# Filter insertion cell for receiver tubes

**Who and why**
- A car air-conditioning plant fits a filter deep inside each condenser's receiver tube. By hand, filters tilt or stop short.
- One operator needs a free-standing machine cell that pushes every filter home.

**The work**
- Bare aluminium tube: 35 mm outside, 31 mm bore, 450 mm long, with a shoulder 393 mm below its mouth.
- Filter: 30 mm diameter, 60 mm long, with an O-ring, under 0.2 kg.
- Push: settable from 120 N to 415 N.
- Pace: 15 s a tube, loading included.
- The operator must see the work.

**The site**
- Floor space: 2,000 x 1,300 mm.
- Body at most 2,000 mm high, for the doors; the overhead air inlet may reach 2,250 mm.
- At most 250 kg. Two people roll it into place, where it then stands firm.
- Air at 6 bar; 230 V single-phase, 60 W.
- Indoors, 10 to 40 °C.
- Another machine works beside the operator's place. It needs a screen between and a 24 V signal link.

**Operator's equipment**
- A panel with nineteen standard 22 mm devices, emergency stop included.
- An air hose for cleaning, at least 3 m long.

**Safety**
- No moving part within reach from any side, from above or from the floor (ISO 13854, 13855, 13857).
- Guards near moving parts withstand a 100 N push by hand.
- After a stop the machine holds its position, and moves again only on a new start.

**Making and cost**
- Five cells a year.
- The maker is a machine builder with a small metal shop and two fitters. No moulds or dies can be paid for.
- A middle-priced machine: cost matters, but after safety.

# The design

## What the push asks for

The filter starts 14 mm inside the tube's mouth, held by its O-ring, and must travel 379 mm to the shoulder. With 21 mm of approach the stroke is 400 mm. The seat under the tube is designed for 465 N: 415 N of thrust and up to 5 kg of ram and work.

## Decisions

**1. Air drives the ram.** The controls draw about 1.6 A at 24 V, or 38 W. That leaves 22 W of the 60. An electric axis pushing 415 N at 100 mm/s needs 42 W before losses. A 32 mm cylinder with a 12 mm rod, pulling, gives (804 - 113) mm² x 0.6 MPa = 415 N. An electro-pneumatic regulator sets the thrust; at 0.15 MPa it is 104 N.

**2. The tube stands upright, low in the frame.** Upright, the tube rests on its seat by its own weight. The seat is at 383 mm and the raised ram's top at 1,590 mm, under an 1,800 mm frame. A seat at 800 mm would lift the ram past 2,000 mm.

**3. The cylinder stands behind the tooling plate.** Above the ram, cylinder and rod lock (564 mm) would start at 1,517 mm and end beyond 2,080 mm, too high for the doors. Behind the plate they also leave the loading way free. A drive bar joins piston rod to ram through a slot, under a steel cover.

The price is an offset of 122 mm in depth and 74 mm sideways. Two rail carriages 75 mm apart take it: 415 x 122/75 = 675 N and 415 x 74/75 = 409 N, together about 790 N each against a rating of 11.4 kN. A floating joint keeps misalignment off the piston rod.

**4. Clamp and filter guide only steady the work.** The thrust goes down the tube into a stainless cup.

- Clamp: 20 mm cylinder, 188 N, 27 mm travel. An acetal V-jaw closes 22 mm below the mouth.
- Guide: 16 mm cylinder, 121 N, 20 mm travel. Two half sleeves of 30.6 mm bore hold the filter upright.
- Both yokes open toward the operator. An acetal fork keeps the unclamped tube standing.

**5. The push rod is 15.8 mm stainless steel in a 16 mm bronze bush.** Even as a free cantilever 488 mm long it buckles only at π²EI/4L² = 6.1 kN. The acetal tip is 28 mm across, so it clears the 31 mm bore by 1.5 mm all round.

**6. A screw sets the depth.** An M10 stop bolt takes the ram 10 mm before the piston bottoms. A shock absorber beside it uses 9 of its 10 mm.

**7. The tooling plate is aluminium, 10 mm thick.** At 1,106 x 1,395 mm it weighs about 42 kg. In steel of the same thickness it would weigh 121 kg and bring the cell to 302 kg.

**8. A rear bay gives the narrow frame its footing.** The front frame is only 330 mm deep. Alone, at about 178 kg with its weight midway, it would tip at 178 x 9.81 x 145/1,800 = 141 N at the top. The bay widens the base to 1,140 mm and houses the control cabinet.

**9. A light curtain guards the loading opening.** A door would cost the operator two movements in every cycle. Curtain 20 ms, relay 15, valves 20 and lock or exhaust 30 make 85 ms; at 2,000 mm/s a hand covers 170 mm. The nearest moving part, the ram's arm, is 206 mm behind the beams.

**10. Clear polycarbonate shuts the other openings beside and above the ram.** It keeps the work in view. The roof, the strip behind the ram and the pane beside the tooling plate are 5 mm thick for stiffness, because the ram moves behind them. The roof is in two pieces, since the hose reel's bar lies in its plane. Below the ram, 1.5 mm steel sheets close the underside, and 60 x 3 mm steel bars narrow the slot under the tooling plate and the gap under the curtain.

**11. A stop locks the ram.** The manifold's valves spring to exhaust, and a spring-applied lock grips the piston rod with 550 N, against 415 N plus about 34 N of ram weight. After a stop part-way, the controller must refill the lower side to 0.04 MPa before it frees the lock, and send the ram home at 0.15 MPa.

**12. The neighbour's screen is slotted extrusion.** It hangs from the near rear post on two brackets. Slot nuts need no drilling, and the parked plug of the 19-pole signal cable clips inside.

## Making five a year

- **Frame:** 40 x 40 x 2 steel tube, sawn, drilled in jigs, welded, then powder coated. A 2 mm wall holds only 2.5 turns of M5, so screws go into rivet nuts.
- **Caps, castor pads and lid strips:** laser-cut steel, drilled and tapped.
- **Floor sheets and closing bars:** laser-cut sheet and sawn flat steel, welded into the frame before it is coated.
- **Panels, button box, drive cover:** 1.5 mm steel, laser-cut and, where needed, folded; box and cover corners are welded shut.
- **Panes:** routed, with 8 mm holes for M5 screws, which leave room for weld scatter and heat.
- **Tooling plate:** routed and spotted in one set-up, then drilled, tapped and reamed on the spots.
- **Shelf brackets, yokes and ram pieces:** milled 6061, anodised. Most locate on two dowels, by a hole and a slot.
- **Jaws, fork and pin cover:** milled acetal. **Tip:** turned acetal.
- **Push rod, holder, cup, spacers:** turned stainless steel; the rod's shank is ground.
- **Bought:** cylinders, rail, valves, air set, cabinet, controls, light curtain, hose reel, castors and feet.

## Cables and hoses

- Air comes down a 22 mm riser to a lockable shut-off, filter-regulator and dump valve. Tubes of 8, 6 and 4 mm run on from there.
- The valves stand beside the cylinders, so their tubes are short.
- The panel's two main cables run down inside the near front post, clear of the curtain.
- A small board gathers five sensor leads into one trunk cable.

## Assembly and service

1. Weld and coat the frame; set rivet nuts; fit curtain, castors and feet.
2. Bolt on the tooling plate and the two rear panes.
3. Fit yokes, jaw cylinders, jaws, pin cover, seat and fork.
4. Fit rail, stop and ram. Tighten the steady plate with the rod in its bush.
5. Fit the tip, then cylinder, drive bar and cover from behind.
6. Fit valves, air set, hose reel, button box and cabinet; pipe and wire.
7. Build the screen on a table and bolt it on. Fit panels and front, end and roof panes, then the air riser over the end pane.

For service, the ram's roof pane lifts off after four screws, the tip unscrews, and both carriages' grease nipples face outward.

## Check against the brief

The model doesn't yet have two changes called for below: its button box still blocks the view, and its controller's pressure range still starts at 0.15 MPa.

- **Depth:** met at the drawn sizes; 14 + 379 = 393 mm. The stop bolt ends the stroke just there, so a tube with a deeper shoulder would leave its filter short. The buyer is asked for the tubes' tolerance; the bolt must then be set beyond it, and the absorber, which has only 1 mm to spare, lowered with it.
- **Push:** to be tested. The piston gives 104 to 415 N at 0.15 to 0.6 MPa, and the ram's weight adds about 34 N. A push of 120 N therefore needs (120 - 34)/691 = 0.12 MPa, which the regulator can hold; the controller's range, which now starts at 0.15 MPa (138 N with the ram's weight), must be widened to it. Friction and pressure loss are still unknown.
- **15 s:** to be tested. The machine needs about 6.5 s (4.0 in, 1.6 back, 0.9 for the jaws).
- **View of the work:** missed for a standing operator. The open end and the clear front panes show the tube's mouth, but the button box blocks a standing operator's straight view from the loading end. Before release the box must move out of that line; its carrier, the cell's tipping and the floor space have to be worked out, as only 1,300 - 1,170 = 130 mm is free beside the cell and the box is 187 mm deep.
- **Floor:** met, about 1,740 x 1,170 mm of the 2,000 x 1,300, with the hose and swivelled castors.
- **Height:** met; body 1,817 mm of 2,000, air inlet and hose about 2,030 mm of 2,250. For the doors the air coupler is unscrewed, which leaves 1,940 mm.
- **Mass:** met by estimate, 223 kg of 250.
- **Rolling and standing firm:** to be tested. The near front castor may see about 134 kg of its 150 on three wheels. The near rear corner has no foot, so work out the tipping there before release, and try leaning on the screen.
- **Supplies:** met; 6 bar and 230 V, with 38 W drawn at 24 V, which leaves 22 of the 60 W for the power supply's losses.
- **10 to 40 °C:** the longest screwed pane grows about 1.5 mm more than the frame in 20 K, and its holes allow 3 mm. Bought electrics are to be checked.
- **Screen, link, panel, hose:** met; the screen is drawn, the link has 19 poles at 24 V, the panel nineteen devices, and the hose is 4 m against 3 m.
- **Out of reach:** met by the sizes, provided that the ram stops within 206/2,000 s = 103 ms of a hand entering the curtain; loading has to be tried. With the underside and the 77 mm slot below the tooling plate open, the clamp jaw would be 580 mm above, where an arm-sized opening asks 850. So steel sheets close the underside, and bars 60 mm high leave 77 - 60 = 17 mm of the slot and 65 - 60 = 5 mm below the curtain. A slot of up to 20 mm asks 120 mm; if the ram runs without a tube, its tip comes down to 280 mm above. The cables' notch in the far bar, 28 x 24 mm, is over 500 mm from the ram. Behind the plate two moving jaw pins could be touched, so an acetal cover encloses them. The loading way is 715 - 200 = 515 mm high, for a tube and filter 450 + 46 = 496 mm long, which leaves only 19 mm.
- **100 N push:** to be tested. The ram's roof is estimated to sag 3 mm in the middle and 8 mm at its free edge. The roof's other piece has the same thickness and the same 290 mm between screws by the reel's bar, so 8 mm there too; 3 mm thick, it would sag about 8 x (5/3)³ = 37 mm and let a hand in to the ram. The rear pane is 5 mm thick as well, with screws about 218 mm apart: its edge should give about 8 x (218/290)² = 4.5 mm, over 700 mm from the ram. At 3 mm, with screws 655 mm apart, it would bend far and could open a way in.
- **Stop and restart:** met for the ram by the lock's force, 550 N against 415 + 34 = 449 N; stopping time to be measured. The clamp and guide jaws have no lock: they lose their air and can then be pushed by hand. Held pressure could keep a finger caught, so the buyer is asked: may the jaws go limp? A safe restart depends on the controller's program.
- **No moulds or dies:** met; every made piece is cut, folded, welded or machined.
- **Cost:** not costed; bought parts and shop hours have to be priced before release.

design.py (build123d, millimetres) builds the pieces and their assembly, and ends with product, the parts list, where each made piece names the folder of its shop programs. Its other words: bodies: what moves as one, the first standing still; joins: how the copies of a body hold; joints: a tree, each at 0 in the pose drawn; stops: copies that meet at the end of a range; followers: pushed along until they touch; cables: drawn only; order: each copy with the way it comes from, and how far; show: about six seconds of the product at work; carries: the load of its use; yearly: how many are made in a year; spec: the ratings, loads, sizes and flows of such a product; drives: what moves each axis; tools: tool points with their payload. Part 1 of 5:

FILE: design.py
"""Filter insertion machine cell: an air ram pushes a filter down a condenser's receiver tube."""

import math
from collections import namedtuple
from functools import cache

from build123d import *


# The machine is laid out with x along its frame, and stands turned so that the operator's end faces -y.
SITE = Rot(0, 0, 90)
RIGHT, LEFT, BACK, FRONT, UP, DOWN = (1, 0, 0), (-1, 0, 0), (0, 1, 0), (0, -1, 0), (0, 0, 1), (0, 0, -1)

# Welded frame of square tube
TUBE, TUBE_R = 40, 3
TUBE_WALL = 2
HALF = TUBE / 2
LENGTH, WIDTH, HEIGHT = 1390, 330, 1800
SILL_Z, WAIST_Z = 100, 735  # underside of the frame, middle of the waist rails
MID_X = LENGTH / 2
BAY_X = 540  # from here to the far end the top and waist rails run on behind the plate, as a roofed bay
BAY_Y = 1140  # back of the bay
CAP_T = 5
POST_L = HEIGHT - CAP_T - SILL_Z
RAIL_L, TIE_L, BAY_RAIL_L = MID_X - 3 * HALF, WIDTH - 2 * TUBE, BAY_Y - TUBE - WIDTH
LOW_Z, TOP_Z = SILL_Z + HALF, HEIGHT - HALF
PAD_L, PAD_W, PAD_T, PAD_R = 160, 100, 12, 3
PAD_Z = SILL_Z - PAD_T
CASTOR_X, CASTOR_Y, WHEEL_D, WHEEL_W, CASTOR_TRAIL = 115, 45, 65, 25, 25
CASTOR_PLATE, CASTOR_HOLES, CASTOR_T = 62, 48, 3  # heavy series: the near front castor also carries the guard and the button box
CASTOR_TURNS = (60, 90, 60, 60)
FOOT_D, FOOT_H = 50, 125
STRAP_W, STRAP_T = 40, 6  # flats that carry the button box
CLOSER_H, CLOSER_T, LOOM_WAY = 60, 3, (28, 24)  # flats on the lower tubes, under the upright plate and the light curtain, and the loom's notch in one
FLOOR_Z = SILL_Z + 4  # sheets between the lower tubes close the underside
BAR_X, BAR_W, BAR_T, BAR_L = 440, 32, 12, BAY_Y  # reel bar on the roof
BAR_TIE_L = BAY_X - BAR_X + BAR_W / 2  # carries the bar's rear end
REEL_Y, REEL_Z, REEL_D, REEL_W, REEL_BOLTS = 540, 1720, 140, 110, 44

# Panels and panes
SHEET, BEND_R = 1.5, 1.5
FRONT_PANE_T, PANE_T = 5, 3
PANE_GAP = 1
PANE_LAP = 24  # the front panes are halved over each other on the middle post
PANE_HOLE, PANEL_HOLE = 8, 7  # room for the weldment's scatter and for the panes to grow
EDGE_SCREW = 15
PANEL_XS = (EDGE_SCREW, MID_X, LENGTH - EDGE_SCREW)
PANEL_ZS, PANE_ZS = (118, 420, 722), (750, 1090, 1440, 1782)
END_SEAM_Z, END_PANEL_ZS, END_PANE_ZS = 720, (118, 410, 702), (770, 1275, 1780)
END_YS = (HALF, WIDTH - HALF, BAY_Y - HALF)
REAR_PANE_ZS = (260, 478, 697, 915, 1133, 1352, 1570)
WELD_GAP, NOTCH_R = 5, 4  # the panes' room beside a weld bead, and their inside corners
ROOF_INSET = 8  # over the ram the roof stands back from the frame's edges
RAM_ROOF_X, TONGUE_X = (BAR_X + side * (BAR_W / 2 + WELD_GAP) for side in (-1, 1))  # the roof's edges on both sides of the reel bar
ROOF_SCREW_XS = (RAM_ROOF_X - EDGE_SCREW, TONGUE_X + EDGE_SCREW)
UPPER_PANE_PITCH, PANE_PAD = 205, 20  # screws of the pane over the plate, and the square pads under its top edge
END_HOLE_ZS = (428, WAIST_Z)  # spare holes in the near posts

# Upright plate
PLATE_X0, PLATE_X1, PLATE_Z0, PLATE_Z1 = 14, 1120, 217, 1612
PLATE_T = 10
FACE_Y, REAR_Y = WIDTH, WIDTH + PLATE_T
PLATE_NEAR_X, PLATE_ZS = 26, (280, 700, 1140, 1570)  # fixing screws

# Insertion axis
RAM_X, RAM_Y, STROKE = 340, 250, 400
REACH = FACE_Y - RAM_Y
SLIDE_X = 327
RISER_W, RISER_Z, RISER_L = 60, 1000, 605
RISER_T, RISER_SHOULDER = 12, 3
RISER_SCREWS = [(x, z) for x in (-21, 21) for z in (30, 300, 575)]
RISER_DOWELS = [(-21, 60), (-21, 545)]
GUIDE_RAIL_Z, GUIDE_RAIL_L = 1020, 580
GUIDE_RAIL, GUIDE_RAIL_PITCH, GUIDE_RAIL_END, GUIDE_RAIL_SINK = 15, 60, 20, 5.3  # ISO 12090-1 size 15
GUIDE_RAIL_HOLES = range(GUIDE_RAIL_END, GUIDE_RAIL_L, GUIDE_RAIL_PITCH)
RUNNER_H, RUNNER_W, RUNNER_L, RUNNER_GAP, RUNNER_HOLES = 28, 34, 61.4, 4.3, 26  # its carriages
RUNNER_ZS = (35, 110)
CARRIAGE_Z, CARRIAGE_W, CARRIAGE_H = 1445, 60, 145
CARRIAGE_T, ARM_H, ARM_END, INSIDE_R = 20, 60, 10, 9
CARRIAGE_Y = FACE_Y - RISER_T - RUNNER_H - CARRIAGE_T / 2
RAM_BLOCK_W, RAM_BLOCK_T, RAM_BLOCK_H = 56, 38, 72
RAM_BLOCK_Y = CARRIAGE_Y - CARRIAGE_T / 2
RAM_SCREWS = [(x, z) for x in (-14, 14) for z in (35, 60)]
RAM_DOWELS = [(-4, 10), (0, 48)]
CORNER_R = 2
CHUCK_NECK, CHUCK_BODY, CHUCK_NOSE = (22, 10), (34, 25), (26, 22)  # diameter, length
CHUCK_L = CHUCK_NECK[1] + CHUCK_BODY[1] + CHUCK_NOSE[1]
CHUCK_M, CHUCK_STUD, CHUCK_SCREW_Z = 12, 16, -27
SPIGOT_D, SPIGOT_L, SLIP = 12, 36, 0.04
ROD_D, ROD_L = 15.8, 471  # runs in a 16 mm bush
TIP_D, TIP_L, TIP_M, TIP_STUD = 28, 17, 8, 19
NOSE_D, NOSE_L = 21.4, 4  # a loose pilot in the filter
ROD_Z = CARRIAGE_Z - CHUCK_L - ROD_L
TIP_Z = ROD_Z - TIP_L
CYLINDER_X, CYLINDER_Y = 266, REAR_Y + 32  # behind the plate, clear of the loading way
CYLINDER_STROKE = STROKE + 10  # the stop bolt takes the ram before the piston bottoms
LOCK_L = 60  # rod lock on the cylinder's head
DRIVE_BAR_T, DRIVE_BAR_END, DRIVE_BAR_SCREWS, DRIVE_BAR_DOWELS = 20, 12, (8, 52), (22, 38)  # joins the ram to the piston rod
DRIVE_BAR_Y = CARRIAGE_Y + CARRIAGE_T / 2
DRIVE_SLOT_W, FINGER_GAP = 26, 25  # the bar's slot in the plate ends an ISO 13854 finger gap beyond its travel
COVER_W, COVER_H, COVER_Z, COVER_RISE, COVER_SCREWS = 68, 600, 1250, 60, (44, 480)  # over slot, bar and piston rod
CYLINDER_BORE, CYLINDER_E, CYLINDER_CAP, CYLINDER_TG, CYLINDER_B = 32, 47, 28, 32.5, 30  # ISO 15552, 32 bore
CYLINDER_L, CYLINDER_ROD, CYLINDER_WH, CYLINDER_AM = 94 + CYLINDER_STROKE, 12, 26, 22
FLOAT_L, FLOAT_GRIP = 45, 12  # floating joint
BRACKET_Z = CARRIAGE_Z - FLOAT_L + FLOAT_GRIP - CYLINDER_AM - CYLINDER_WH - CYLINDER_STROKE
BRACKET_T, STOP_BRACKET_Z, STOP_BRACKET_W, STOP_BRACKET_LEDGE = 25, 964, 62, 12
STOP_BRACKET_X, STOP_BRACKET_SCREWS, STOP_BRACKET_DOWELS = 330, (-20, 20), (-7, 7)
BRACKET_W, BRACKET_NOSE, BRACKET_SCREWS, BRACKET_DOWELS = 64, 27, (-26, 26), (-6, 6)
STOP_X, ABSORBER_X, BUTTON_H, ABSORBER_STROKE = 312, 345, 5, 10  # depth stop and shock absorber
ABSORBER_L, STOP_L = 70, 70
ABSORBER_CAP, ABSORBER_SPARE = 5, 1  # the stop bolt takes the ram before the absorber bottoms
ABSORBER_Z = CARRIAGE_Z - STROKE - ABSORBER_CAP - ABSORBER_SPARE

# Clamp and filter guide: two yokes of one section, open toward the operator
YOKE_LEFT, YOKE_RIGHT, YOKE_FRONT = 38, 40, 46
YOKE_SPINE = 26  # inner face, from the ram's axis
SPINE_X = (YOKE_SPINE + YOKE_RIGHT) / 2
JAW_FACE, JAW_BACK, JAW_LEFT, JAW_PLAY, JAW_SCREW_X = 8, 34, 34, 1, 18
JAW_LEAD = (9, 4)  # the work slides in along the fixed jaws, over a lead-in of this length and depth
JAW_PIN_X, JAW_PIN_L = -26, 90  # the pin only stops its jaw turning; its head stays more than a finger gap off the plate
BUSH_D, BUSH_L, BUSH_PROUD = 12, 16, 6  # the pin's bush also locates its yoke in the plate
BUSH_TIGHT, BUSH_SEAT_D = 0.04, 12.1  # bushes are s7 outside
VEE_R, SLEEVE_D, SLEEVE_LEAD = 7, 30.6, 2
ROD_WAY_D, COLLAR_D, COLLAR_T = 12, 11, 3  # the guide's spacer lands with its collar in the yoke, in line with the piston
Station = namedtuple("Station", "z below above jaw screws stroke spare base side length tg rod wh thread bolt web")
# Heights of axis, yoke and jaw; the jaw's stroke until it is shut, and what its cylinder has to spare; the inner face of the yoke's base;
# then the sizes of the ISO 21287 cylinder behind the plate
CLAMP = Station(z=811, below=16, above=16, jaw=30, screws=10, stroke=27, spare=3, base=62, side=35.5, length=67, tg=22, rod=10, wh=6, thread=6, bolt=4, web=6.5)
GUIDE = Station(z=868, below=38, above=57, jaw=30, screws=28, stroke=20, spare=5, base=56, side=29, length=60, tg=18, rod=8, wh=4.5, thread=4, bolt=3, web=11)
PORT_IN = 6
PIN_COVER_Z, PIN_COVER_XS, PIN_COVER_L, PIN_COVER_T = (CLAMP.z + GUIDE.z) / 2, (-7.5, 10), 81, 76  # over the jaws' pins behind the plate
PIN_WAY, PIN_COVER_SCREWS = 15, [(0, -10.5), (0, 10.5)]
STEADY_Z, STEADY_T, STEADY_BUSH_D = GUIDE.z + GUIDE.above, 12, 22
STEADY_SCREWS = [(SPINE_X, -38), (SPINE_X, 35), (-28, -40)]  # all clear of the ram and the stop bracket above
STEADY_SCREW_HOLE = 6  # the plate floats 0.5 each way, and is set on the rod with the ram down
FILTER_SENSOR_Z = -12
SENSOR_T, SENSOR_LEG_Y, SENSOR_LEFT, SENSOR_RIGHT, SENSOR_DROP, SENSOR_FLANGE = 3, -23, 14, 36, 54, 24
SENSOR_SCREWS = [(-4, -40), (26, -40)]
WORK_SENSORS = [(0, -42), (24, -22)]
RECEIVER_D, RECEIVER_BORE, RECEIVER_L = 35, 31, 450  # the workpiece
MOUTH_Z = CLAMP.z + 22
FILTER_D, FILTER_L = 30, 60
SEAL_D, SEAL_CORD, SEAL_W, SEAL_Z = 27, 2.5, 3.4, 12  # squeezed 20% in the receiver, where it holds with about 59 N
SEAL_IN = 2  # at the bench the filter is set in the receiver's mouth until its seal sticks in the lead-in; the two are loaded as one
FILTER_Z = MOUTH_Z - SEAL_IN - SEAL_Z
APPROACH = TIP_Z - FILTER_Z - FILTER_L  # the ram's travel until its tip lies on the filter
FILTER_TRAVEL = STROKE - APPROACH
PILLAR_D, PILLAR_L, PILLAR_AT = 10, 150, (16, 71)  # hangs under the clamp yoke and carries the fork
FORK_T, FORK_GAP, FORK_ARM, FORK_TIP, FORK_ROOT, FORK_BACK = 10, 40, 4.5, 16, 28, 38
FORK_BARB, FORK_BARB_R, FORK_PLAY, FORK_INSIDE_R = 0.8, 6, 0.05, 3.5  # its arms keep the unclamped receiver in its seat with about 7 N
CUP_D, CUP_H, CUP_RIM, CUP_SPIGOT, CUP_SPIGOT_L = 50, 20, 3, 16, 4
CUP_Z = MOUTH_Z - RECEIVER_L + CUP_RIM - CUP_H
SEAT_W, SEAT_T, SEAT_FRONT, SEAT_SCREWS, SEAT_DOWELS = 70, 25, 28, (-12, 12), (-27, 27)
DOWEL_D, DOWEL_L = 6, 20
DOWEL_TIGHT, DOWEL_SLIP, DOWEL_SLOT, DOWEL_FLOAT = 5.97, 6.03, 6.05, 1  # a piece slips onto its dowels with a hole and a slot

# Fixed guard of 40 x 40 extrusion, slot 8: it screens the operator's place from the next machine
GUARD_Z, GUARD_H, GUARD_MID_Z = 95, 1580, 905
GUARD_FRONT_L, GUARD_SIDE_L, GUARD_REAR_L = 200, 165, 320
GUARD_RIGHT_X, GUARD_FRONT_Y = -28, WIDTH + HALF  # post centres
GUARD_LEFT_X = GUARD_RIGHT_X - TUBE - GUARD_FRONT_L
GUARD_REAR_Y = GUARD_FRONT_Y + TUBE + GUARD_SIDE_L
GUARD_END_X = GUARD_LEFT_X + TUBE + GUARD_REAR_L
GUARD_RAIL_ZS = (GUARD_Z + HALF, GUARD_Z + GUARD_H - HALF)
SLOT_LIP = 4.5
SLOT = [(4.1, 20), (4.1, 15.5), (6.9, 15.5), (6.9, 18), (10, 18), (10, 11.5), (6.3, 7.8)]  # half a groove
CORE_D, VOID, VOID_AT = 6.8, 6, 15
GUSSET, GUSSET_W, GUSSET_T, GUSSET_HOLE = 40, 28, 6, 23
GUARD_PANE_GAP, GUARD_PANE_CORNER, GUARD_PANE_ZS = 3, 42, (415, 950, 1470)
PANE_BLOCK_L, PANE_BLOCK_H, PANE_BLOCK_FACE, PANE_BLOCK_HOLE = 22, 14, 16, 15
MOUNT_ZS, MOUNT_LEG, MOUNT_W = (230, 1524), 44, 40  # two corner brackets hold it on the near rear post

# Button box and control cabinet
BOX_Y, BOX_Z, BOX_W, BOX_H = 160, 1312, 310, 310
BODY_D, LID_D = 162, 25
BOX_SCREWS = [(x, y) for x in (-90, 90) for y in (-125, 125)]
COLUMN_PITCH, ROW_PITCH, DEVICE_HOLE = 54, 63, 22.3  # IEC 60947-5-1 panel holes
DEVICE_ROWS = [["selector", "White lens", "Green lens", "Green lens", "Red lens"],
               ["Green button", "selector", "Black button", "Black button", "Black button"],
               ["Red button", "Black button", "Black button", "selector", "Yellow button"],
               ["stop", "Yellow button", "buzzer", "Black button"]]
DEVICES = [(kind, (column - 2) * COLUMN_PITCH, (1.5 - row) * ROW_PITCH - 2) for row, kinds in enumerate(DEVICE_ROWS) for column, kind in enumerate(kinds)]
BEZEL_D, BEZEL_H, DEVICE_DEPTH = 30, 11, 52
TITLE_W, TITLE_H, TITLE_T, TITLE_Y = 172, 18, 1, 136
STRIP_L, STRIP_W, STRIP_T, STRIP_SCREW_Y, STRIP_SCREW_Z = 290, 36, 4, 75, 8  # strips that lap the lid's top and bottom seams
LID_GAP, HINGE_L, KNUCKLE_D = 1, 180, 3.2
LID_PLAY = 0.5  # the lid swings over each strip with room for the powder coat
LID_H = BOX_H + 2 * LID_PLAY
HINGE_T, HINGE_LEAF, KNUCKLE_L = 0.8, 14, 20
LIGHT_X, LIGHT_Z, LIGHT_D, POLE_D, POLE_L = 84, 60, 38, 16, 92  # stack light, on the box's top
LIGHT_BODY, LIGHT_TIER, LIGHT_CAP = 129, 32, 12
BOX_OUTLETS, BOX_OUTLET_D = [(10, 55), (-25, 55), (-60, 55)], 14
LINE_GLAND, LINE_HOLE_D = (60, 90), 40  # the line cable's way through the box's side and the guard's front pane
PLUG_X, PLUG_Y, PLUG_Z, PLUG_D = 0, 516.5, 880, 32
CABINET_X, CABINET_Z, CABINET_W, CABINET_H = 912, 1150, 400, 500
CABINET_D, DOOR_D, DOOR_GAP, CABINET_RIM, DOOR_SEAL, DOOR_HINGE_Y = 200, 20, 4, 20, 5, 180
CABINET_SCREWS = [(x, y) for x in (-170, 170) for y in (-220, 220)]
CABINET_GLANDS = [(-162 + 36 * k, 110) for k in range(10)]
DIN_L, DIN_H, DIN_SCREW, DIN_YS = 270, 7.5, 125, (140, 0, -130)  # EN 60715 rail 35 x 7.5
CABINET_EARTH, BOX_EARTH, ISOLATOR_AT = (-160, -170), (-130, -130), (30, 115)
PLATE_EARTH = (104, 285)  # this bolt's seats are masked from the paint
FRAME_EARTH_X = 1070

# Air and signal parts
PIPE_X, PIPE_Y, PIPE_D, PIPE_TOP = 1408, 165, 22, 1930
PIPE_WALL, PIPE_Z, PIPE_CLAMP_SCREWS = 1.5, 670, 17
REGULATOR_X, REGULATOR_Z, REGULATOR_W, REGULATOR_L, REGULATOR_HOLES = 605, 1342, 50, 85, 36
REGULATOR_FOOT_H, REGULATOR_FOOT_T = 72, 5
JUNCTION_X, JUNCTION_Z, JUNCTION_W, JUNCTION_H, JUNCTION_D, JUNCTION_LID = 550, 946, 80, 52, 31, 4
JUNCTION_SCREW_X, JUNCTION_LID_SCREWS, JUNCTION_ENTRY = 15, (73, 42), 21
BOARD_W, BOARD_H, BOARD_T, BOARD_Z, BOARD_HOLES = 62, 44, 1.6, 8, (53, 35)
SENSOR_SOCKETS, TRUNK_SOCKET = [(0, 14 - 7 * k) for k in range(5)], (20, 0)
VALVES_X, VALVES_Z, VALVES_W, VALVES_H, VALVES_T, VALVE_PITCH, VALVES_HOLES = 440, 1030, 110, 70, 28, 19, (98, 56)  # close to the cylinders
VALVE_STATIONS = RAM_VALVE, CLAMP_VALVE, GUIDE_VALVE, LOCK_VALVE = -1.5, -0.5, 0.5, 1.5
AIR_SET_X, AIR_SET_Z, AIR_SET_OFF, AIR_PITCH, AIR_SET_SCREWS = 890, 560, 35, 48, [(-72, 34), (72, 34)]
TUBE_HOLE, REED_HOLE = (745, 620), (312, 950)  # grommets in the plate, for the regulator's lines and the ram's reed switches
CLIPS_REAR = [(560, 700), (560, 940), (640, 800), (640, 1200), (640, 1550)]
CLIP_REACH, CLIP_RISE, PLUG_CLIP_X = 14, 6, 30
SADDLE_D, SADDLE_RISE = 17, 11  # cable saddles
LOOM_X, LOOM_CROSS_Y, LOOM_END_X, TRUNK_Y = 175, 70, 966, 306  # where the cables run on the frame
LOOM_IN_ZS, LOOM_OUT_ZS, LOOM_HOLE = (1122, 1078), (160, 182), 16  # the panel cables run down inside the near front post, clear of the curtain's field
BUNDLE_X, BUNDLE_Y, BUNDLE_D, BUNDLE_TIE_ZS = 730, 279, 17, (870, 740)  # trunk cable and regulator lines, tied together beside the middle post
SENSOR_SADDLE, VALVE_SADDLE, REED_SADDLE, EARTH_RUN_Z = (394, 690), (596, 960), (590, 840), 330  # and on the plate
CURTAIN_Z, CURTAIN_L, CURTAIN_W, CURTAIN_T = 980, 1550, 20, 15  # upright light curtain behind the near posts, over all three open bays
CURTAIN_CLAMP_ZS, CURTAIN_CLAMP_T, CURTAIN_EAR, CURTAIN_SCREW = (300, 980, 1660), 2, 20, 12
G_EIGHTH, G_EIGHTH_PITCH, G_QUARTER, G_QUARTER_PITCH = 9.73, 0.907, 13.16, 1.337  # ISO 228

# Metric screws
PITCH = {3: 0.5, 4: 0.7, 5: 0.8, 6: 1, 8: 1.25, 10: 1.5, 12: 1.75}
CLEARANCE = {3: 3.4, 4: 4.5, 5: 5.5, 6: 6.6, 8: 9}
COUNTERBORE = {4: 8, 5: 10, 6: 11, 8: 15}
CAP_HEAD = {3: (5.5, 2.5), 4: (7, 3), 5: (8.5, 4), 6: (10, 5), 8: (13, 6)}  # ISO 4762: diameter, key
BUTTON_HEAD = {3: (5.7, 1.65, 2), 4: (7.6, 2.2, 2.5), 5: (9.5, 2.75, 3), 6: (10.5, 3.3, 4), 8: (14, 4.4, 5)}  # ISO 7380: diameter, height, key
NUT = {4: (7, 3.2), 5: (8, 4.7), 6: (10, 5.2), 8: (13, 6.8), 10: (16, 8.4), 12: (18, 10.8)}  # ISO 4032: flats, height
HEX_HEAD = {8: (13, 5.3), 10: (16, 6.4)}  # ISO 4017: flats, height
WASHER = {4: (4.3, 9, 0.8), 6: (6.4, 12, 1.6)}  # ISO 7089: bore, diameter, thickness
SUNK = {4: 4.5, 5: 6, 6: 7}


# ---------------------------------------------------------------- features

# A hole enters at `at` along `way`; kind is plain, tapped, reamed or slot; head and sunk are its counterbore, head alone a countersink.
Bore = namedtuple("Bore", "kind at way d depth through pitch head sunk along", defaults=(True, 0, 0, 0, None))


def plain(at, way, d, depth, head=0, sunk=0):
    return Bore("plain", at, way, d, depth, True, 0, head, sunk)


def clear(at, way, m, depth, sunk=0):
    return plain(at, way, CLEARANCE[m], depth, COUNTERBORE[m] if sunk else 0, sunk)


def tapped(at, way, m, depth, through=True, pitch=None):
    return Bore("tapped", at, way, m, depth, through, pitch or PITCH[m])


def reamed(at, way, d, depth, through=True):
    return Bore("reamed", at, way, d, depth, through)


def dowel_slot(at, toward, way, depth, through=False):
    return Bore("slot", at, way, DOWEL_SLOT, depth, through, along=tuple((Vector(toward) - Vector(at)).normalized()))


def dowel_seats(first, second, way, depth, through=False):
    return [reamed(first, way, DOWEL_SLIP, depth, through), dowel_slot(second, first, way, depth, through)]


def pilot(hole):
    """Diameter and full depth of the drilled hole under a thread, a reamed seat or a slot."""
    if hole.kind == "tapped":
        return round(hole.d - hole.pitch + 0.001, 1), hole.depth + 3 * hole.pitch
    if hole.kind in ("reamed", "slot"):
        return round(hole.d) - 0.2, hole.depth + 1.5
    return hole.d, hole.depth


def facing(at, way=UP, across=None):
    return Location(Plane(origin=at, z_dir=way, x_dir=across))


def grid(across, along=None):
    return [(i * across / 2, j * (along or across) / 2) for i in (-1, 1) for j in (-1, 1)]


def block(xs, ys, zs, mode=Mode.ADD):
    with Locations((min(xs), min(ys), min(zs))):
        Box(abs(xs[1] - xs[0]), abs(ys[1] - ys[0]), abs(zs[1] - zs[0]), align=Align.MIN, mode=mode)


def boss(at, way, d, length, mode=Mode.ADD):
    with Locations(facing(at, way)):
        Cylinder(d / 2, length, align=(Align.CENTER, Align.CENTER, Align.MIN), mode=mode)


def bore(at, way, d, length):
    boss(at, way, d, length, Mode.SUBTRACT)


def hexagon(flats, z, height, mode=Mode.ADD):
    with BuildSketch(Plane.XY.offset(z)) as outline:
        RegularPolygon(flats / 2, 6, major_radius=False)
    extrude(outline.sketch, height, mode=mode)


def slab(width, height, radius, z, thickness, mode=Mode.ADD):
    with BuildSketch(Plane.XY.offset(z)) as outline:
        RectangleRounded(width, height, radius)
    extrude(outline.sketch, thickness, mode=mode)


def half_section(points):
    """A closed outline of (radius, z) points, to revolve about Z."""
    with BuildSketch(Plane.XZ) as outline:
        with BuildLine():
            Polyline(*points, close=True)
        make_face()
    return outline.sketch


def drill(holes):
    for hole in holes:
        if hole.kind == "slot":
            with BuildSketch(Plane(origin=hole.at, x_dir=hole.along, z_dir=hole.way)) as slot:
                SlotCenterToCenter(2 * DOWEL_FLOAT, hole.d)
            extrude(slot.sketch, hole.depth, mode=Mode.SUBTRACT)
        else:
            bore(hole.at, hole.way, hole.d, hole.depth)
        if hole.sunk:
            bore(hole.at, hole.way, hole.head, hole.sunk)
        elif hole.head:
            with Locations(facing(hole.at, hole.way)):
                Cone(hole.head / 2, hole.d / 2, (hole.head - hole.d) / 2, align=(Align.CENTER, Align.CENTER, Align.MIN), mode=Mode.SUBTRACT)
        if not hole.through:
            d, depth = pilot(hole)
            bore(hole.at, hole.way, d, depth)
            with Locations(facing(Vector(hole.at) + Vector(hole.way) * depth, hole.way)):
                Cone(d / 2, 0, d / 2 / math.tan(math.radians(59)), align=(Align.CENTER, Align.CENTER, Align.MIN), mode=Mode.SUBTRACT)


# ---------------------------------------------------------------- frame

def wall(face, offset, z):
    """The point on a post's face at height z above the floor, and the way into the tube."""
    at = Vector(face) * HALF + Vector(offset * abs(face[1]), offset * abs(face[0]), z - SILL_Z)
    return tuple(at), tuple(-v for v in face)


def screw_row(face, offset, heights):
    return [plain(*wall(face, offset, z), PANEL_NUT_HOLE, TUBE_WALL, PANEL_NUT_HEAD) for z in heights]


def tie_holes(middle, apart):
    return [plain((-HALF, 0, middle - TUBE + side * apart), RIGHT, PANEL_NUT_HOLE, TUBE_WALL, PANEL_NUT_HEAD) for side in (-1, 1)]


def vent(length):
    return [plain((0, -HALF, length / 2), BACK, 4.2, TUBE_WALL)]  # lets the air out in welding


BEAM_X, BEAM_ZS, BEAM_LEAD_Z = 9, (803, 825, 847), 1100  # light beams across the loading bay, which see the operator's hand leave
RIVET_NUT_HOLE, PANEL_NUT_HOLE, PANEL_NUT_HEAD, GROMMET_HOLE = 11, 7, 9, 10
END_HOLES = [plain(*wall(LEFT, 0, z), PANEL_NUT_HOLE, TUBE_WALL) for z in END_HOLE_ZS]
LOOM_HOLES = [plain(*wall(face, 0, z), LOOM_HOLE, TUBE_WALL) for face, heights in ((BACK, LOOM_IN_ZS), (RIGHT, LOOM_OUT_ZS)) for z in heights]
NEAR_FRONT_HOLES = [*screw_row(FRONT, EDGE_SCREW - HALF, PANEL_ZS + PANE_ZS), *screw_row(BACK, BEAM_X - HALF, BEAM_ZS), *screw_row(RIGHT, CURTAIN_SCREW, CURTAIN_CLAMP_ZS),
                    plain(*wall(BACK, 0, BEAM_LEAD_Z), GROMMET_HOLE, TUBE_WALL), *LOOM_HOLES, *END_HOLES]
MID_FRONT_HOLES = screw_row(FRONT, 0, PANEL_ZS + PANE_ZS)
FAR_FRONT_HOLES = screw_row(FRONT, HALF - EDGE_SCREW, PANEL_ZS + PANE_ZS) + screw_row(RIGHT, 0, END_PANEL_ZS + END_PANE_ZS)
NEAR_REAR_HOLES = [*[plain(*wall(BACK, PLATE_NEAR_X - HALF, z), RIVET_NUT_HOLE, TUBE_WALL) for z in PLATE_ZS],
                   *[plain(*wall(LEFT, 0, z), RIVET_NUT_HOLE, TUBE_WALL) for z in MOUNT_ZS], *screw_row(RIGHT, -CURTAIN_SCREW, CURTAIN_CLAMP_ZS), *END_HOLES,
                   *screw_row(FRONT, BEAM_X - HALF, BEAM_ZS), plain(*wall(LEFT, 0, BEAM_LEAD_Z), GROMMET_HOLE, TUBE_WALL)]
MID_REAR_HOLES = [plain(*wall(BACK, 0, z), RIVET_NUT_HOLE, TUBE_WALL) for z in PLATE_ZS]
REAR_BLOCK_Y = FACE_Y - FRONT_PANE_T - PANE_BLOCK_FACE
FAR_REAR_HOLES = screw_row(RIGHT, 0, END_PANEL_ZS + END_PANE_ZS) + screw_row(LEFT, REAR_BLOCK_Y - WIDTH + HALF, REAR_PANE_ZS)
FAR_BAY_HOLES = screw_row(RIGHT, 0, END_PANE_ZS)
PIPE_TIE_HOLES = tie_holes(PIPE_Y, PIPE_CLAMP_SCREWS)
# In the top rails these face up, for the roof's rivet nuts; in the others they face down, as vents
LONG_RAIL_HOLES = [plain((0, -HALF, x - TUBE), BACK, PANEL_NUT_HOLE, TUBE_WALL, PANEL_NUT_HEAD) for x in ROOF_SCREW_XS]


def square_tube(length, holes):
    with BuildPart() as tube:
        with BuildSketch():
            RectangleRounded(TUBE, TUBE, TUBE_R)
            RectangleRounded(TUBE - 2 * TUBE_WALL, TUBE - 2 * TUBE_WALL, TUBE_R - TUBE_WALL, mode=Mode.SUBTRACT)
        extrude(amount=length)
        drill(holes)
    return tube.part


def make_near_front_post():
    return square_tube(POST_L, NEAR_FRONT_HOLES)


def make_middle_front_post():
    return square_tube(POST_L, MID_FRONT_HOLES)


def make_far_front_post():
    return square_tube(POST_L, FAR_FRONT_HOLES)


def make_near_rear_post():
    return square_tube(POST_L, NEAR_REAR_HOLES)


def make_middle_rear_post():
    return square_tube(POST_L, MID_REAR_HOLES)


def make_far_rear_post():
    return square_tube(POST_L, FAR_REAR_HOLES)


def make_near_bay_post():
    return square_tube(POST_L, vent(POST_L))


def make_far_bay_post():
    return square_tube(POST_L, FAR_BAY_HOLES)


@cache
def make_long_rail():
    return square_tube(RAIL_L, LONG_RAIL_HOLES)


@cache
def make_cross_tie():
    return square_tube(TIE_L, vent(TIE_L))


@cache
def make_pipe_tie():
    return square_tube(TIE_L, PIPE_TIE_HOLES)


@cache
def make_bay_rail():
    return square_tube(BAY_RAIL_L, vent(BAY_RAIL_L))


CAP_HOLES = [tapped((0, 0, CAP_T), DOWN, 5, CAP_T)]  # takes a roof screw


@cache
def make_post_cap():
    with BuildPart() as cap:
        with BuildSketch():
            RectangleRounded(TUBE, TUBE, TUBE_R)
        extrude(amount=CAP_T)
        drill(CAP_HOLES)
    return cap.part


PAD_HOLES = [tapped((HALF, HALF, PAD_T), DOWN, 12, PAD_T), *[tapped((CASTOR_X + x, CASTOR_Y + y, PAD_T), DOWN, 6, PAD_T) for x, y in grid(CASTOR_HOLES)]]


@cache
def make_castor_pad():
    with BuildPart() as pad:
        with BuildSketch():
            RectangleRounded(PAD_L, PAD_W, PAD_R, align=Align.MIN)
        extrude(amount=PAD_T)
        drill(PAD_HOLES)
    return pad.part


STRAP_HOLES = [tapped((0, -STRAP_T / 2, BOX_Y - TUBE + x), BACK, 6, STRAP_T) for x, y in BOX_SCREWS if y > 0] + [tapped((0, -STRAP_T / 2, BOX_Y - TUBE), BACK, 5, STRAP_T)]


@cache
def make_box_strap():
    with BuildPart() as strap:
        with BuildSketch():
            Rectangle(STRAP_W, STRAP_T)
        extrude(amount=TIE_L)
        drill(STRAP_HOLES)
    return strap.part


def closing_bar(length):
    with BuildPart() as bar:
        block((0, length), (-CLOSER_T, 0), (0, CLOSER_H))
    return bar.part


def make_sill_bar():
    return closing_bar(TIE_L)


def make_near_slot_bar():
    return closing_bar(RAIL_L)


def make_far_slot_bar():
    """The loom to the cabinet passes through its notch."""
    way = LOOM_END_X - MID_X - HALF
    with BuildPart() as bar:
        block((0, RAIL_L), (-CLOSER_T, 0), (0, CLOSER_H))
        block((way - LOOM_WAY[0] / 2, way + LOOM_WAY[0] / 2), (-CLOSER_T, 0), (0, LOOM_WAY[1]), Mode.SUBTRACT)
    return bar.part


@cache
def make_floor_sheet():
    with BuildPart() as sheet:
        block((0, RAIL_L), (0, TIE_L), (0, SHEET))
    return sheet.part


BAR_HOLES = [clear((0, -BAR_T / 2, REEL_Y + side * REEL_BOLTS / 2), BACK, 8, BAR_T) for side in (-1, 1)]


def make_reel_bar():
    with BuildPart() as bar:
        with BuildSketch():
            Rectangle(BAR_W, BAR_T)
        extrude(amount=BAR_L)
        drill(BAR_HOLES)
    return bar.part


def make_reel_bar_tie():
    with BuildPart() as tie:
        with BuildSketch():
            Rectangle(BAR_W, BAR_T)
        extrude(amount=BAR_TIE_L)
    return tie.part


PANE_PAD_HOLES = [tapped((0, -PLATE_T / 2, PANE_PAD / 2), BACK, 5, PLATE_T)]


@cache
def make_pane_pad():
    """On the back of the frame, flush with the back of the upright plate."""
    with BuildPart() as pad:
        with BuildSketch():
            Rectangle(PANE_PAD, PLATE_T)
        extrude(amount=PANE_PAD)
        drill(PANE_PAD_HOLES)
    return pad.part


def make_air_pipe():
    with BuildPart() as pipe:
        with BuildSketch():
            Circle(PIPE_D / 2)
            Circle(PIPE_D / 2 - PIPE_WALL, mode=Mode.SUBTRACT)
        extrude(amount=PIPE_TOP - PIPE_Z)
    return pipe.part


# ---------------------------------------------------------------- panels, panes and the upright plate

Flat = namedtuple("Flat", "corner width height thickness holes cropped", defaults=(0,))


def flat(us, vs, thickness, d, points):
    """A sheet that spans us by vs on the machine, with its origin at the first corner."""
    holes = [plain((u - us[0], v - vs[0], thickness), DOWN, d, thickness) for u, v in points]
    return Flat((us[0], vs[0]), us[1] - us[0], vs[1] - vs[0], thickness, holes)


def guard_pane(first, last, edge, screw):
    """A pane between two posts; its edges and its screws stand so far in from their middles."""
    return flat((first + edge, last - edge), (GUARD_RAIL_ZS[0] + edge, GUARD_RAIL_ZS[1] - edge), PANE_T, PANE_HOLE,
                [(u, z) for u in (first + screw, last - screw) for z in GUARD_PANE_ZS])


def inset_pane(first, last):
    return guard_pane(first, last, HALF + GUARD_PANE_GAP, HALF + PANE_BLOCK_HOLE)._replace(cropped=GUARD_PANE_CORNER)


POSTS = [(x, y) for y in (HALF, WIDTH - HALF) for x in (HALF, MID_X, LENGTH - HALF)] + [(x, BAY_Y - HALF) for x in (BAY_X + HALF, LENGTH - HALF)]
LOWER_PANEL = flat((0, LENGTH), (SILL_Z, WAIST_Z), SHEET, PANEL_HOLE, [(x, z) for x in PANEL_XS for z in PANEL_ZS])
END_PANEL = flat((0, WIDTH), (SILL_Z, END_SEAM_Z - PANE_GAP), SHEET, PANEL_HOLE, [(y, z) for y in END_YS[:2] for z in END_PANEL_ZS])
FRONT_PANE = flat((MID_X - PANE_LAP / 2, LENGTH), (WAIST_Z + PANE_GAP, HEIGHT), FRONT_PANE_T, PANE_HOLE, [(x, z) for x in PANEL_XS[1:] for z in PANE_ZS])
REAR_PANE_XS = (PLATE_X1 - EDGE_SCREW, LENGTH - TUBE - PANE_BLOCK_HOLE)
REAR_PANE = flat((PLATE_X1 - 2 * EDGE_SCREW, LENGTH - TUBE - GUARD_PANE_GAP), (PLATE_Z0, PLATE_Z1), FRONT_PANE_T, PANE_HOLE,
                 [(x, z) for x in REAR_PANE_XS for z in REAR_PANE_ZS])  # shuts the way in between the plate and the far post
END_PANE = flat((0, BAY_Y), (END_SEAM_Z, HEIGHT), PANE_T, PANE_HOLE, [(y, z) for y in END_YS for z in END_PANE_ZS]
                + [(PIPE_Y + side * PIPE_CLAMP_SCREWS, z) for side in (-1, 1) for z in (WAIST_Z, TOP_Z)])
ON_TOP_RAILS = [(x, y) for x in ROOF_SCREW_XS for y in END_YS[:2]]
ROOF_PANE = flat((BAY_X, LENGTH), (0, BAY_Y), FRONT_PANE_T, PANE_HOLE, [(x, y) for x, y in POSTS + ON_TOP_RAILS if x > BAR_X])
RAM_ROOF_PANE = flat((ROOF_INSET, RAM_ROOF_X), (ROOF_INSET, WIDTH - ROOF_INSET), FRONT_PANE_T, PANE_HOLE,
                     [(x, y) for x, y in POSTS + ON_TOP_RAILS if x < BAR_X])  # shuts the way in over the ram
UPPER_PANE_XS = [MID_X + k * UPPER_PANE_PITCH for k in range(-3, 4)]
ON_UPPER_PANE, ON_PANE_PADS = [(x, PLATE_Z1 - EDGE_SCREW) for x in UPPER_PANE_XS if x < PLATE_X1], [(x, TOP_Z) for x in UPPER_PANE_XS]
UPPER_REAR_PANE = flat((PLATE_X0, LENGTH - TUBE - WELD_GAP), (PLATE_Z1 - 2 * EDGE_SCREW, TOP_Z + EDGE_SCREW), FRONT_PANE_T, PANE_HOLE,
                       ON_UPPER_PANE + ON_PANE_PADS)  # shuts the way in between the plate and the top rails
GUARD_FRONT_PANE = inset_pane(GUARD_LEFT_X, GUARD_RIGHT_X)
GUARD_FRONT_PANE.holes.append(plain((-LINE_GLAND[1] - GUARD_FRONT_PANE.corner[0], BOX_Z + LINE_GLAND[0] - GUARD_FRONT_PANE.corner[1], PANE_T), DOWN, LINE_HOLE_D, PANE_T))
GUARD_SIDE_PANE = inset_pane(GUARD_FRONT_Y, GUARD_REAR_Y)
GUARD_REAR_PANE = guard_pane(GUARD_LEFT_X, GUARD_END_X, GUARD_PANE_GAP - HALF, 0)  # on the back of its posts


def sheet_outline(sizes):
    with BuildSketch() as outline:
        Rectangle(sizes.width, sizes.height, align=Align.MIN)
        if sizes.cropped:
            chamfer(outline.vertices(), sizes.cropped)
        fillet(outline.vertices(), CORNER_R)
    return outline.sketch


def roof_outline(sizes):
    """A tongue runs on over the front frame as far as the reel bar."""
    root = (0, WIDTH / 2, 0)
    with BuildSketch() as outline:
        add(sheet_outline(sizes))
        with Locations(root):
            RectangleRounded(2 * (BAY_X - TONGUE_X), RAM_ROOF_PANE.height, CORNER_R)
        fillet(outline.vertices().sort_by_distance(root)[:2], NOTCH_R)
    return outline.sketch


def upper_pane_outline(sizes):
    """The top bay rail passes through a notch."""
    floor, side = (BAY_X + HALF - sizes.corner[0], HEIGHT - TUBE - WELD_GAP - sizes.corner[1], 0), TUBE + 2 * WELD_GAP
    with BuildSketch() as outline:
        Rectangle(sizes.width, sizes.height, align=Align.MIN)
        with Locations(floor):
            Rectangle(side, side, align=(Align.CENTER, Align.MIN), mode=Mode.SUBTRACT)
        fillet(outline.vertices().sort_by_distance(floor)[2:], CORNER_R)
        fillet(outline.vertices().sort_by_distance(floor)[:2], NOTCH_R)
    return outline.sketch


def flat_sheet(sizes, outline=sheet_outline):
    with BuildPart() as sheet:
        extrude(outline(sizes), sizes.thickness)
        drill(sizes.holes)
    return sheet.part


def make_lower_panel():
    return flat_sheet(LOWER_PANEL)


def make_end_panel():
    return flat_sheet(END_PANEL)


@cache
def make_front_pane():
    """The screws on the middle post go through the halved edges of both panes."""
    with BuildPart() as pane:
        extrude(sheet_outline(FRONT_PANE), FRONT_PANE_T)
        block((0, PANE_LAP + PANE_GAP), (0, FRONT_PANE.height), (FRONT_PANE_T / 2, FRONT_PANE_T), Mode.SUBTRACT)
        drill(FRONT_PANE.holes)
    return pane.part


def make_rear_pane():
    return flat_sheet(REAR_PANE)


def make_end_pane():
    return flat_sheet(END_PANE)


def make_roof_pane():
    return flat_sheet(ROOF_PANE, roof_outline)


def make_ram_roof_pane():
    return flat_sheet(RAM_ROOF_PANE)


def make_upper_rear_pane():
    return flat_sheet(UPPER_REAR_PANE, upper_pane_outline)


def make_guard_front_pane():
    return flat_sheet(GUARD_FRONT_PANE)


def make_guard_side_pane():
    return flat_sheet(GUARD_SIDE_PANE)


def make_guard_rear_pane():
    return flat_sheet(GUARD_REAR_PANE)


def about(x, z, points):
    return [(x + u, z + v) for u, v in points]


# Where things are fastened to the upright plate, as (x, z) on the machine
ON_POSTS = [(x, z) for x in (PLATE_NEAR_X, MID_X) for z in PLATE_ZS]
ON_RISER = about(SLIDE_X, RISER_Z, RISER_SCREWS)
ON_YOKES = [(RAM_X + SPINE_X, s.z + side * s.screws) for s in (CLAMP, GUIDE) for side in (-1, 1)]
ON_BRACKET = [(CYLINDER_X + x, BRACKET_Z + BRACKET_T / 2) for x in BRACKET_SCREWS]
ON_BRACKET_DOWELS = [(CYLINDER_X + x, BRACKET_Z + BRACKET_T / 2) for x in BRACKET_DOWELS]
ON_SHELVES = [(STOP_BRACKET_X + x, STOP_BRACKET_Z + BRACKET_T / 2) for x in STOP_BRACKET_SCREWS] + [(RAM_X + x, CUP_Z - SEAT_T / 2) for x in SEAT_SCREWS]
ON_DOWELS = (about(SLIDE_X, RISER_Z, RISER_DOWELS) + [(STOP_BRACKET_X + x, STOP_BRACKET_Z + BRACKET_T / 2) for x in STOP_BRACKET_DOWELS]
             + [(RAM_X + x, CUP_Z - SEAT_T / 2) for x in SEAT_DOWELS] + [(RAM_X + SPINE_X, s.z) for s in (CLAMP, GUIDE)])
ON_COVER = about(CYLINDER_X, COVER_Z, grid(*COVER_SCREWS))
ON_REAR_PANE = [(REAR_PANE_XS[0], z) for z in REAR_PANE_ZS]
ON_REGULATOR = about(REGULATOR_X, REGULATOR_Z, grid(REGULATOR_HOLES))
ON_JUNCTION = [(JUNCTION_X + side * JUNCTION_SCREW_X, JUNCTION_Z) for side in (-1, 1)]
ON_VALVES = about(VALVES_X, VALVES_Z, grid(*VALVES_HOLES))
ON_PIN_COVER = about(RAM_X + JAW_PIN_X, PIN_COVER_Z, PIN_COVER_SCREWS)
ON_AIR_SET = about(AIR_SET_X, AIR_SET_Z, AIR_SET_SCREWS)
ON_CABINET = about(CABINET_X, CABINET_Z, CABINET_SCREWS)
ON_DIN_RAILS = [(CABINET_X + side * DIN_SCREW, CABINET_Z + y) for y in DIN_YS for side in (-1, 1)]
TUBE_HOLE_D = 25


def on_plate(points):
    return [(x - PLATE_X0, z - PLATE_Z0, PLATE_T) for x, z in points]


UPRIGHT_PLATE = Flat((PLATE_X0, PLATE_Z0), PLATE_X1 - PLATE_X0, PLATE_Z1 - PLATE_Z0, PLATE_T, [
    *[plain(at, DOWN, 10, PLATE_T, 18, 1.5) for at in on_plate(ON_POSTS)],  # the recess takes a rivet nut's head
    *[clear(at, DOWN, 6, PLATE_T) for at in on_plate(ON_RISER + ON_YOKES + ON_BRACKET)],
    *[clear(at, DOWN, 8, PLATE_T) for at in on_plate([*ON_SHELVES, PLATE_EARTH])],
    *[reamed(at, DOWN, DOWEL_TIGHT, PLATE_T) for at in on_plate(ON_DOWELS + ON_BRACKET_DOWELS)],
    *[plain(at, DOWN, CLEARANCE[8], PLATE_T, BUSH_SEAT_D, BUSH_PROUD + 0.5) for at in on_plate([(RAM_X + JAW_PIN_X, s.z) for s in (CLAMP, GUIDE)])],
    *[plain(at, DOWN, ROD_WAY_D, PLATE_T) for at in on_plate([(RAM_X, s.z) for s in (CLAMP, GUIDE)])],
    *[tapped(at, DOWN, s.bolt, PLATE_T) for s in (CLAMP, GUIDE) for at in on_plate(about(RAM_X, s.z, grid(s.tg)))],
    *[tapped(at, DOWN, 4, PLATE_T) for at in on_plate(ON_REGULATOR + ON_JUNCTION + ON_VALVES + ON_PIN_COVER)],
    *[tapped(at, DOWN, 5, PLATE_T) for at in on_plate(ON_DIN_RAILS + CLIPS_REAR + ON_COVER + ON_REAR_PANE + ON_UPPER_PANE)],
    *[tapped(at, DOWN, 6, PLATE_T) for at in on_plate(ON_AIR_SET + ON_CABINET)],
    *[plain(at, DOWN, GROMMET_HOLE, PLATE_T) for at in on_plate([REED_HOLE])],
    *[plain(at, DOWN, TUBE_HOLE_D, PLATE_T) for at in on_plate([TUBE_HOLE])]])
DRIVE_SLOT = on_plate([(CYLINDER_X, CARRIAGE_Z - STROKE - FINGER_GAP), (CYLINDER_X, CARRIAGE_Z + ARM_H + FINGER_GAP)])  # centres of its ends


def make_upright_plate():
    (x, low, _), (_, high, _) = DRIVE_SLOT
    with BuildPart() as plate:
        extrude(sheet_outline(UPRIGHT_PLATE), PLATE_T)
        with BuildSketch():
            with Locations((x, (low + high) / 2)):
                SlotCenterToCenter(high - low, DRIVE_SLOT_W, rotation=90)
        extrude(amount=PLATE_T, mode=Mode.SUBTRACT)
        drill(UPRIGHT_PLATE.holes)
    return plate.part


# ---------------------------------------------------------------- insertion axis

def riser_depth(x):
    return RISER_T + RISER_SHOULDER * (x > GUIDE_RAIL / 2)

RISER_HOLES = [*[tapped((0, -RISER_T, GUIDE_RAIL_Z - RISER_Z + z), BACK, 4, RISER_T) for z in GUIDE_RAIL_HOLES],
               *[tapped((x, -riser_depth(x), z), BACK, 6, riser_depth(x)) for x, z in RISER_SCREWS],
               *dowel_seats(*[(x, -RISER_T, z) for x, z in RISER_DOWELS], BACK, RISER_T, True)]


def make_riser_bar():
    with BuildPart() as riser:
        Box(RISER_W, RISER_T, RISER_L, align=(Align.CENTER, Align.MAX, Align.MIN))
        block((GUIDE_RAIL / 2, RISER_W / 2), (-RISER_T, -RISER_T - RISER_SHOULDER), (0, RISER_L))  # the rail lies against this shoulder
        drill(RISER_HOLES)
    return riser.part


CARRIAGE_SCREWS = [(x, level + z) for level in RUNNER_ZS for x, z in grid(RUNNER_HOLES)]
ARM_HOLES = [clear((CYLINDER_X - SLIDE_X, -CARRIAGE_T / 2, z), BACK, 6, CARRIAGE_T, SUNK[6]) for z in DRIVE_BAR_SCREWS]
CARRIAGE_HOLES = [*[clear((x, -CARRIAGE_T / 2, z), BACK, 4, CARRIAGE_T, SUNK[4]) for x, z in CARRIAGE_SCREWS],
                  *[tapped((x, -CARRIAGE_T / 2, z), BACK, 6, CARRIAGE_T) for x, z in RAM_SCREWS],
                  *[reamed((x, -CARRIAGE_T / 2, z), BACK, DOWEL_TIGHT, DOWEL_L / 2, False) for x, z in RAM_DOWELS],
                  *ARM_HOLES, *[reamed((CYLINDER_X - SLIDE_X, CARRIAGE_T / 2, z), FRONT, DOWEL_TIGHT, DOWEL_L / 2, False) for z in DRIVE_BAR_DOWELS],
                  tapped((STOP_X - SLIDE_X, 0, 0), UP, 6, 11, False)]


def ram_plate_outline():
    side, end = CARRIAGE_W / 2, CYLINDER_X - SLIDE_X - ARM_END
    with BuildSketch(Plane.XZ) as outline:
        Polygon((end, 0), (side, 0), (side, CARRIAGE_H), (-side, CARRIAGE_H), (-side, ARM_H), (end, ARM_H), align=None)
        corners = outline.vertices().sort_by_distance((-side, ARM_H, 0))
        fillet(corners[1:], CORNER_R)
        fillet(outline.vertices().sort_by_distance((-side, ARM_H, 0))[0], INSIDE_R)
    return outline.sketch


def make_ram_plate():
    with BuildPart() as plate:
        extrude(ram_plate_outline(), CARRIAGE_T / 2, both=True)
        drill(CARRIAGE_HOLES)
    return plate.part


DRIVE_BAR_HOLES = [*[tapped((0, 0, z), BACK, 6, 14, False) for z in DRIVE_BAR_SCREWS],
                   *dowel_seats(*[(0, 0, z) for z in DRIVE_BAR_DOWELS], BACK, DOWEL_L / 2 + 1),
                   tapped((0, CYLINDER_Y - DRIVE_BAR_Y, 0), UP, 10, 17, False, 1.25)]


def drive_bar_outline():
    with BuildSketch(Plane.YZ) as outline:
        RectangleRounded(CYLINDER_Y - DRIVE_BAR_Y + DRIVE_BAR_END, ARM_H, CORNER_R, align=Align.MIN)
    return outline.sketch


def make_drive_bar():
    with BuildPart() as bar:
        extrude(drive_bar_outline(), DRIVE_BAR_T / 2, both=True)
        drill(DRIVE_BAR_HOLES)
    return bar.part


RAM_BLOCK_HOLES = [*[clear((x, -RAM_BLOCK_T, z), BACK, 6, RAM_BLOCK_T, SUNK[6]) for x, z in RAM_SCREWS],
                   *dowel_seats(*[(x, 0, z) for x, z in RAM_DOWELS], FRONT, DOWEL_L / 2 + 1),
                   tapped((RAM_X - SLIDE_X, RAM_Y - RAM_BLOCK_Y, 0), UP, CHUCK_M, CHUCK_STUD + 3, False)]


def ram_block_outline():
    with BuildSketch(Plane.XZ) as outline:
        RectangleRounded(RAM_BLOCK_W, RAM_BLOCK_H, CORNER_R, align=(Align.CENTER, Align.MIN))
    return outline.sketch


def make_ram_block():
    with BuildPart() as ram:
        extrude(ram_block_outline(), RAM_BLOCK_T)
        drill(RAM_BLOCK_HOLES)
    return ram.part


RELIEF_W = 3  # thread reliefs
CHUCK_RELIEF_D, ROD_RELIEF_D, SPIGOT_WAIST_D, SPIGOT_WAIST_W = 9.4, 6, 10, 7
CHUCK_HOLES = [reamed((0, 0, -CHUCK_L), UP, SPIGOT_D, SPIGOT_L + 1, False), tapped((0, -CHUCK_BODY[0] / 2, CHUCK_SCREW_Z), BACK, 6, CHUCK_BODY[0] / 2 - 4)]


def chuck_outline():
    """(radius, z) from the stud's end down to the nose."""
    stud, neck, body, nose = CHUCK_M / 2, CHUCK_NECK[0] / 2, CHUCK_BODY[0] / 2, CHUCK_NOSE[0] / 2
    top, bottom = -CHUCK_NECK[1], CHUCK_NOSE[1] - CHUCK_L
    return [(stud - 1.2, CHUCK_STUD), (stud, CHUCK_STUD - 1.2), (stud, 0), (neck, 0), (neck, top), (body - 1, top), (body, top - 1),
            (body, bottom + 1), (body - 1, bottom), (nose, bottom), (nose, 2 - CHUCK_L), (nose - 2, -CHUCK_L)]


def groove(d, outer, z, width):
    revolve(half_section([(d / 2, z), (outer / 2, z), (outer / 2, z + width), (d / 2, z + width)]), Axis.Z, mode=Mode.SUBTRACT)


def make_rod_holder():
    with BuildPart() as chuck:
        revolve(half_section([(0, CHUCK_STUD), *chuck_outline(), (0, -CHUCK_L)]), Axis.Z)
        groove(CHUCK_RELIEF_D, CHUCK_M, 0, RELIEF_W)
        drill(CHUCK_HOLES)
    return chuck.part


SPIGOT_WAIST_Z = ROD_L + CHUCK_L + CHUCK_SCREW_Z - SPIGOT_WAIST_W / 2


def push_rod_outline():
    """(radius, z) from the spigot's end down to the stud's."""
    spigot, rod, stud, top = (SPIGOT_D - SLIP) / 2, ROD_D / 2, TIP_M / 2, ROD_L + SPIGOT_L
    return [(spigot - 0.5, top), (spigot, top - 0.5), (spigot, ROD_L), (rod, ROD_L), (rod, 0), (stud, 0), (stud, 1 - TIP_STUD), (stud - 1, -TIP_STUD)]


def make_push_rod():
    with BuildPart() as rod:
        revolve(half_section([(0, ROD_L + SPIGOT_L), *push_rod_outline(), (0, -TIP_STUD)]), Axis.Z)
        groove(ROD_RELIEF_D, TIP_M, -RELIEF_W, RELIEF_W)
        groove(SPIGOT_D - 1, SPIGOT_D, ROD_L, RELIEF_W)
        groove(SPIGOT_WAIST_D, SPIGOT_D, SPIGOT_WAIST_Z, SPIGOT_WAIST_W)  # the set screw bears here
    return rod.part


TIP_HOLES = [tapped((0, 0, TIP_L), DOWN, TIP_M, TIP_L + NOSE_L)]
TIP_LEAD = 1


def make_pusher_tip():
    with BuildPart() as tip:
        Cylinder(TIP_D / 2, TIP_L, align=(Align.CENTER, Align.CENTER, Align.MIN))
        boss((0, 0, 0), DOWN, NOSE_D, NOSE_L)
        chamfer(tip.edges().sort_by(Axis.Z)[0], TIP_LEAD)
        drill(TIP_HOLES)
    return tip.part


BRACKET_BACK, STOP_BRACKET_BACK = CYLINDER_Y - REAR_Y, FACE_Y - CARRIAGE_Y
BRACKET_HOLES = [reamed((0, 0, BRACKET_T), DOWN, CYLINDER_B, BRACKET_T),
                 *[clear((x, y, BRACKET_T), DOWN, 6, BRACKET_T, SUNK[6]) for x, y in grid(CYLINDER_TG)],
                 *[tapped((x, BRACKET_BACK, BRACKET_T / 2), FRONT, 6, 12, False) for x in BRACKET_SCREWS],
                 *dowel_seats(*[(x, BRACKET_BACK, BRACKET_T / 2) for x in BRACKET_DOWELS], FRONT, DOWEL_L / 2 + 1)]
STOP_BRACKET_HOLES = [tapped((STOP_X - STOP_BRACKET_X, 0, BRACKET_T), DOWN, 10, BRACKET_T),
                      tapped((ABSORBER_X - STOP_BRACKET_X, 0, BRACKET_T), DOWN, 12, BRACKET_T, pitch=1),
                      *[tapped((x, STOP_BRACKET_BACK, BRACKET_T / 2), FRONT, 8, 17, False) for x in STOP_BRACKET_SCREWS],
                      *dowel_seats(*[(x, STOP_BRACKET_BACK, BRACKET_T / 2) for x in STOP_BRACKET_DOWELS], FRONT, DOWEL_L / 2 + 1)]


def shelf_outline(width, nose, back):
    """A shelf whose edge at y = back lies on the upright plate."""
    with BuildSketch() as outline:
        with Locations((0, -nose)):
            RectangleRounded(width, nose + back, CORNER_R, align=(Align.CENTER, Align.MIN))
    return outline.sketch


def cylinder_bracket_outline():
    return shelf_outline(BRACKET_W, BRACKET_NOSE, BRACKET_BACK)


def stop_bracket_outline():
    return shelf_outline(STOP_BRACKET_W, STOP_BRACKET_LEDGE, STOP_BRACKET_BACK)


def make_stop_bracket():
    with BuildPart() as bracket:
        extrude(stop_bracket_outline(), BRACKET_T)
        drill(STOP_BRACKET_HOLES)
    return bracket.part


def make_cylinder_bracket():
    with BuildPart() as bracket:
        extrude(cylinder_bracket_outline(), BRACKET_T)
        drill(BRACKET_HOLES)
    return bracket.part
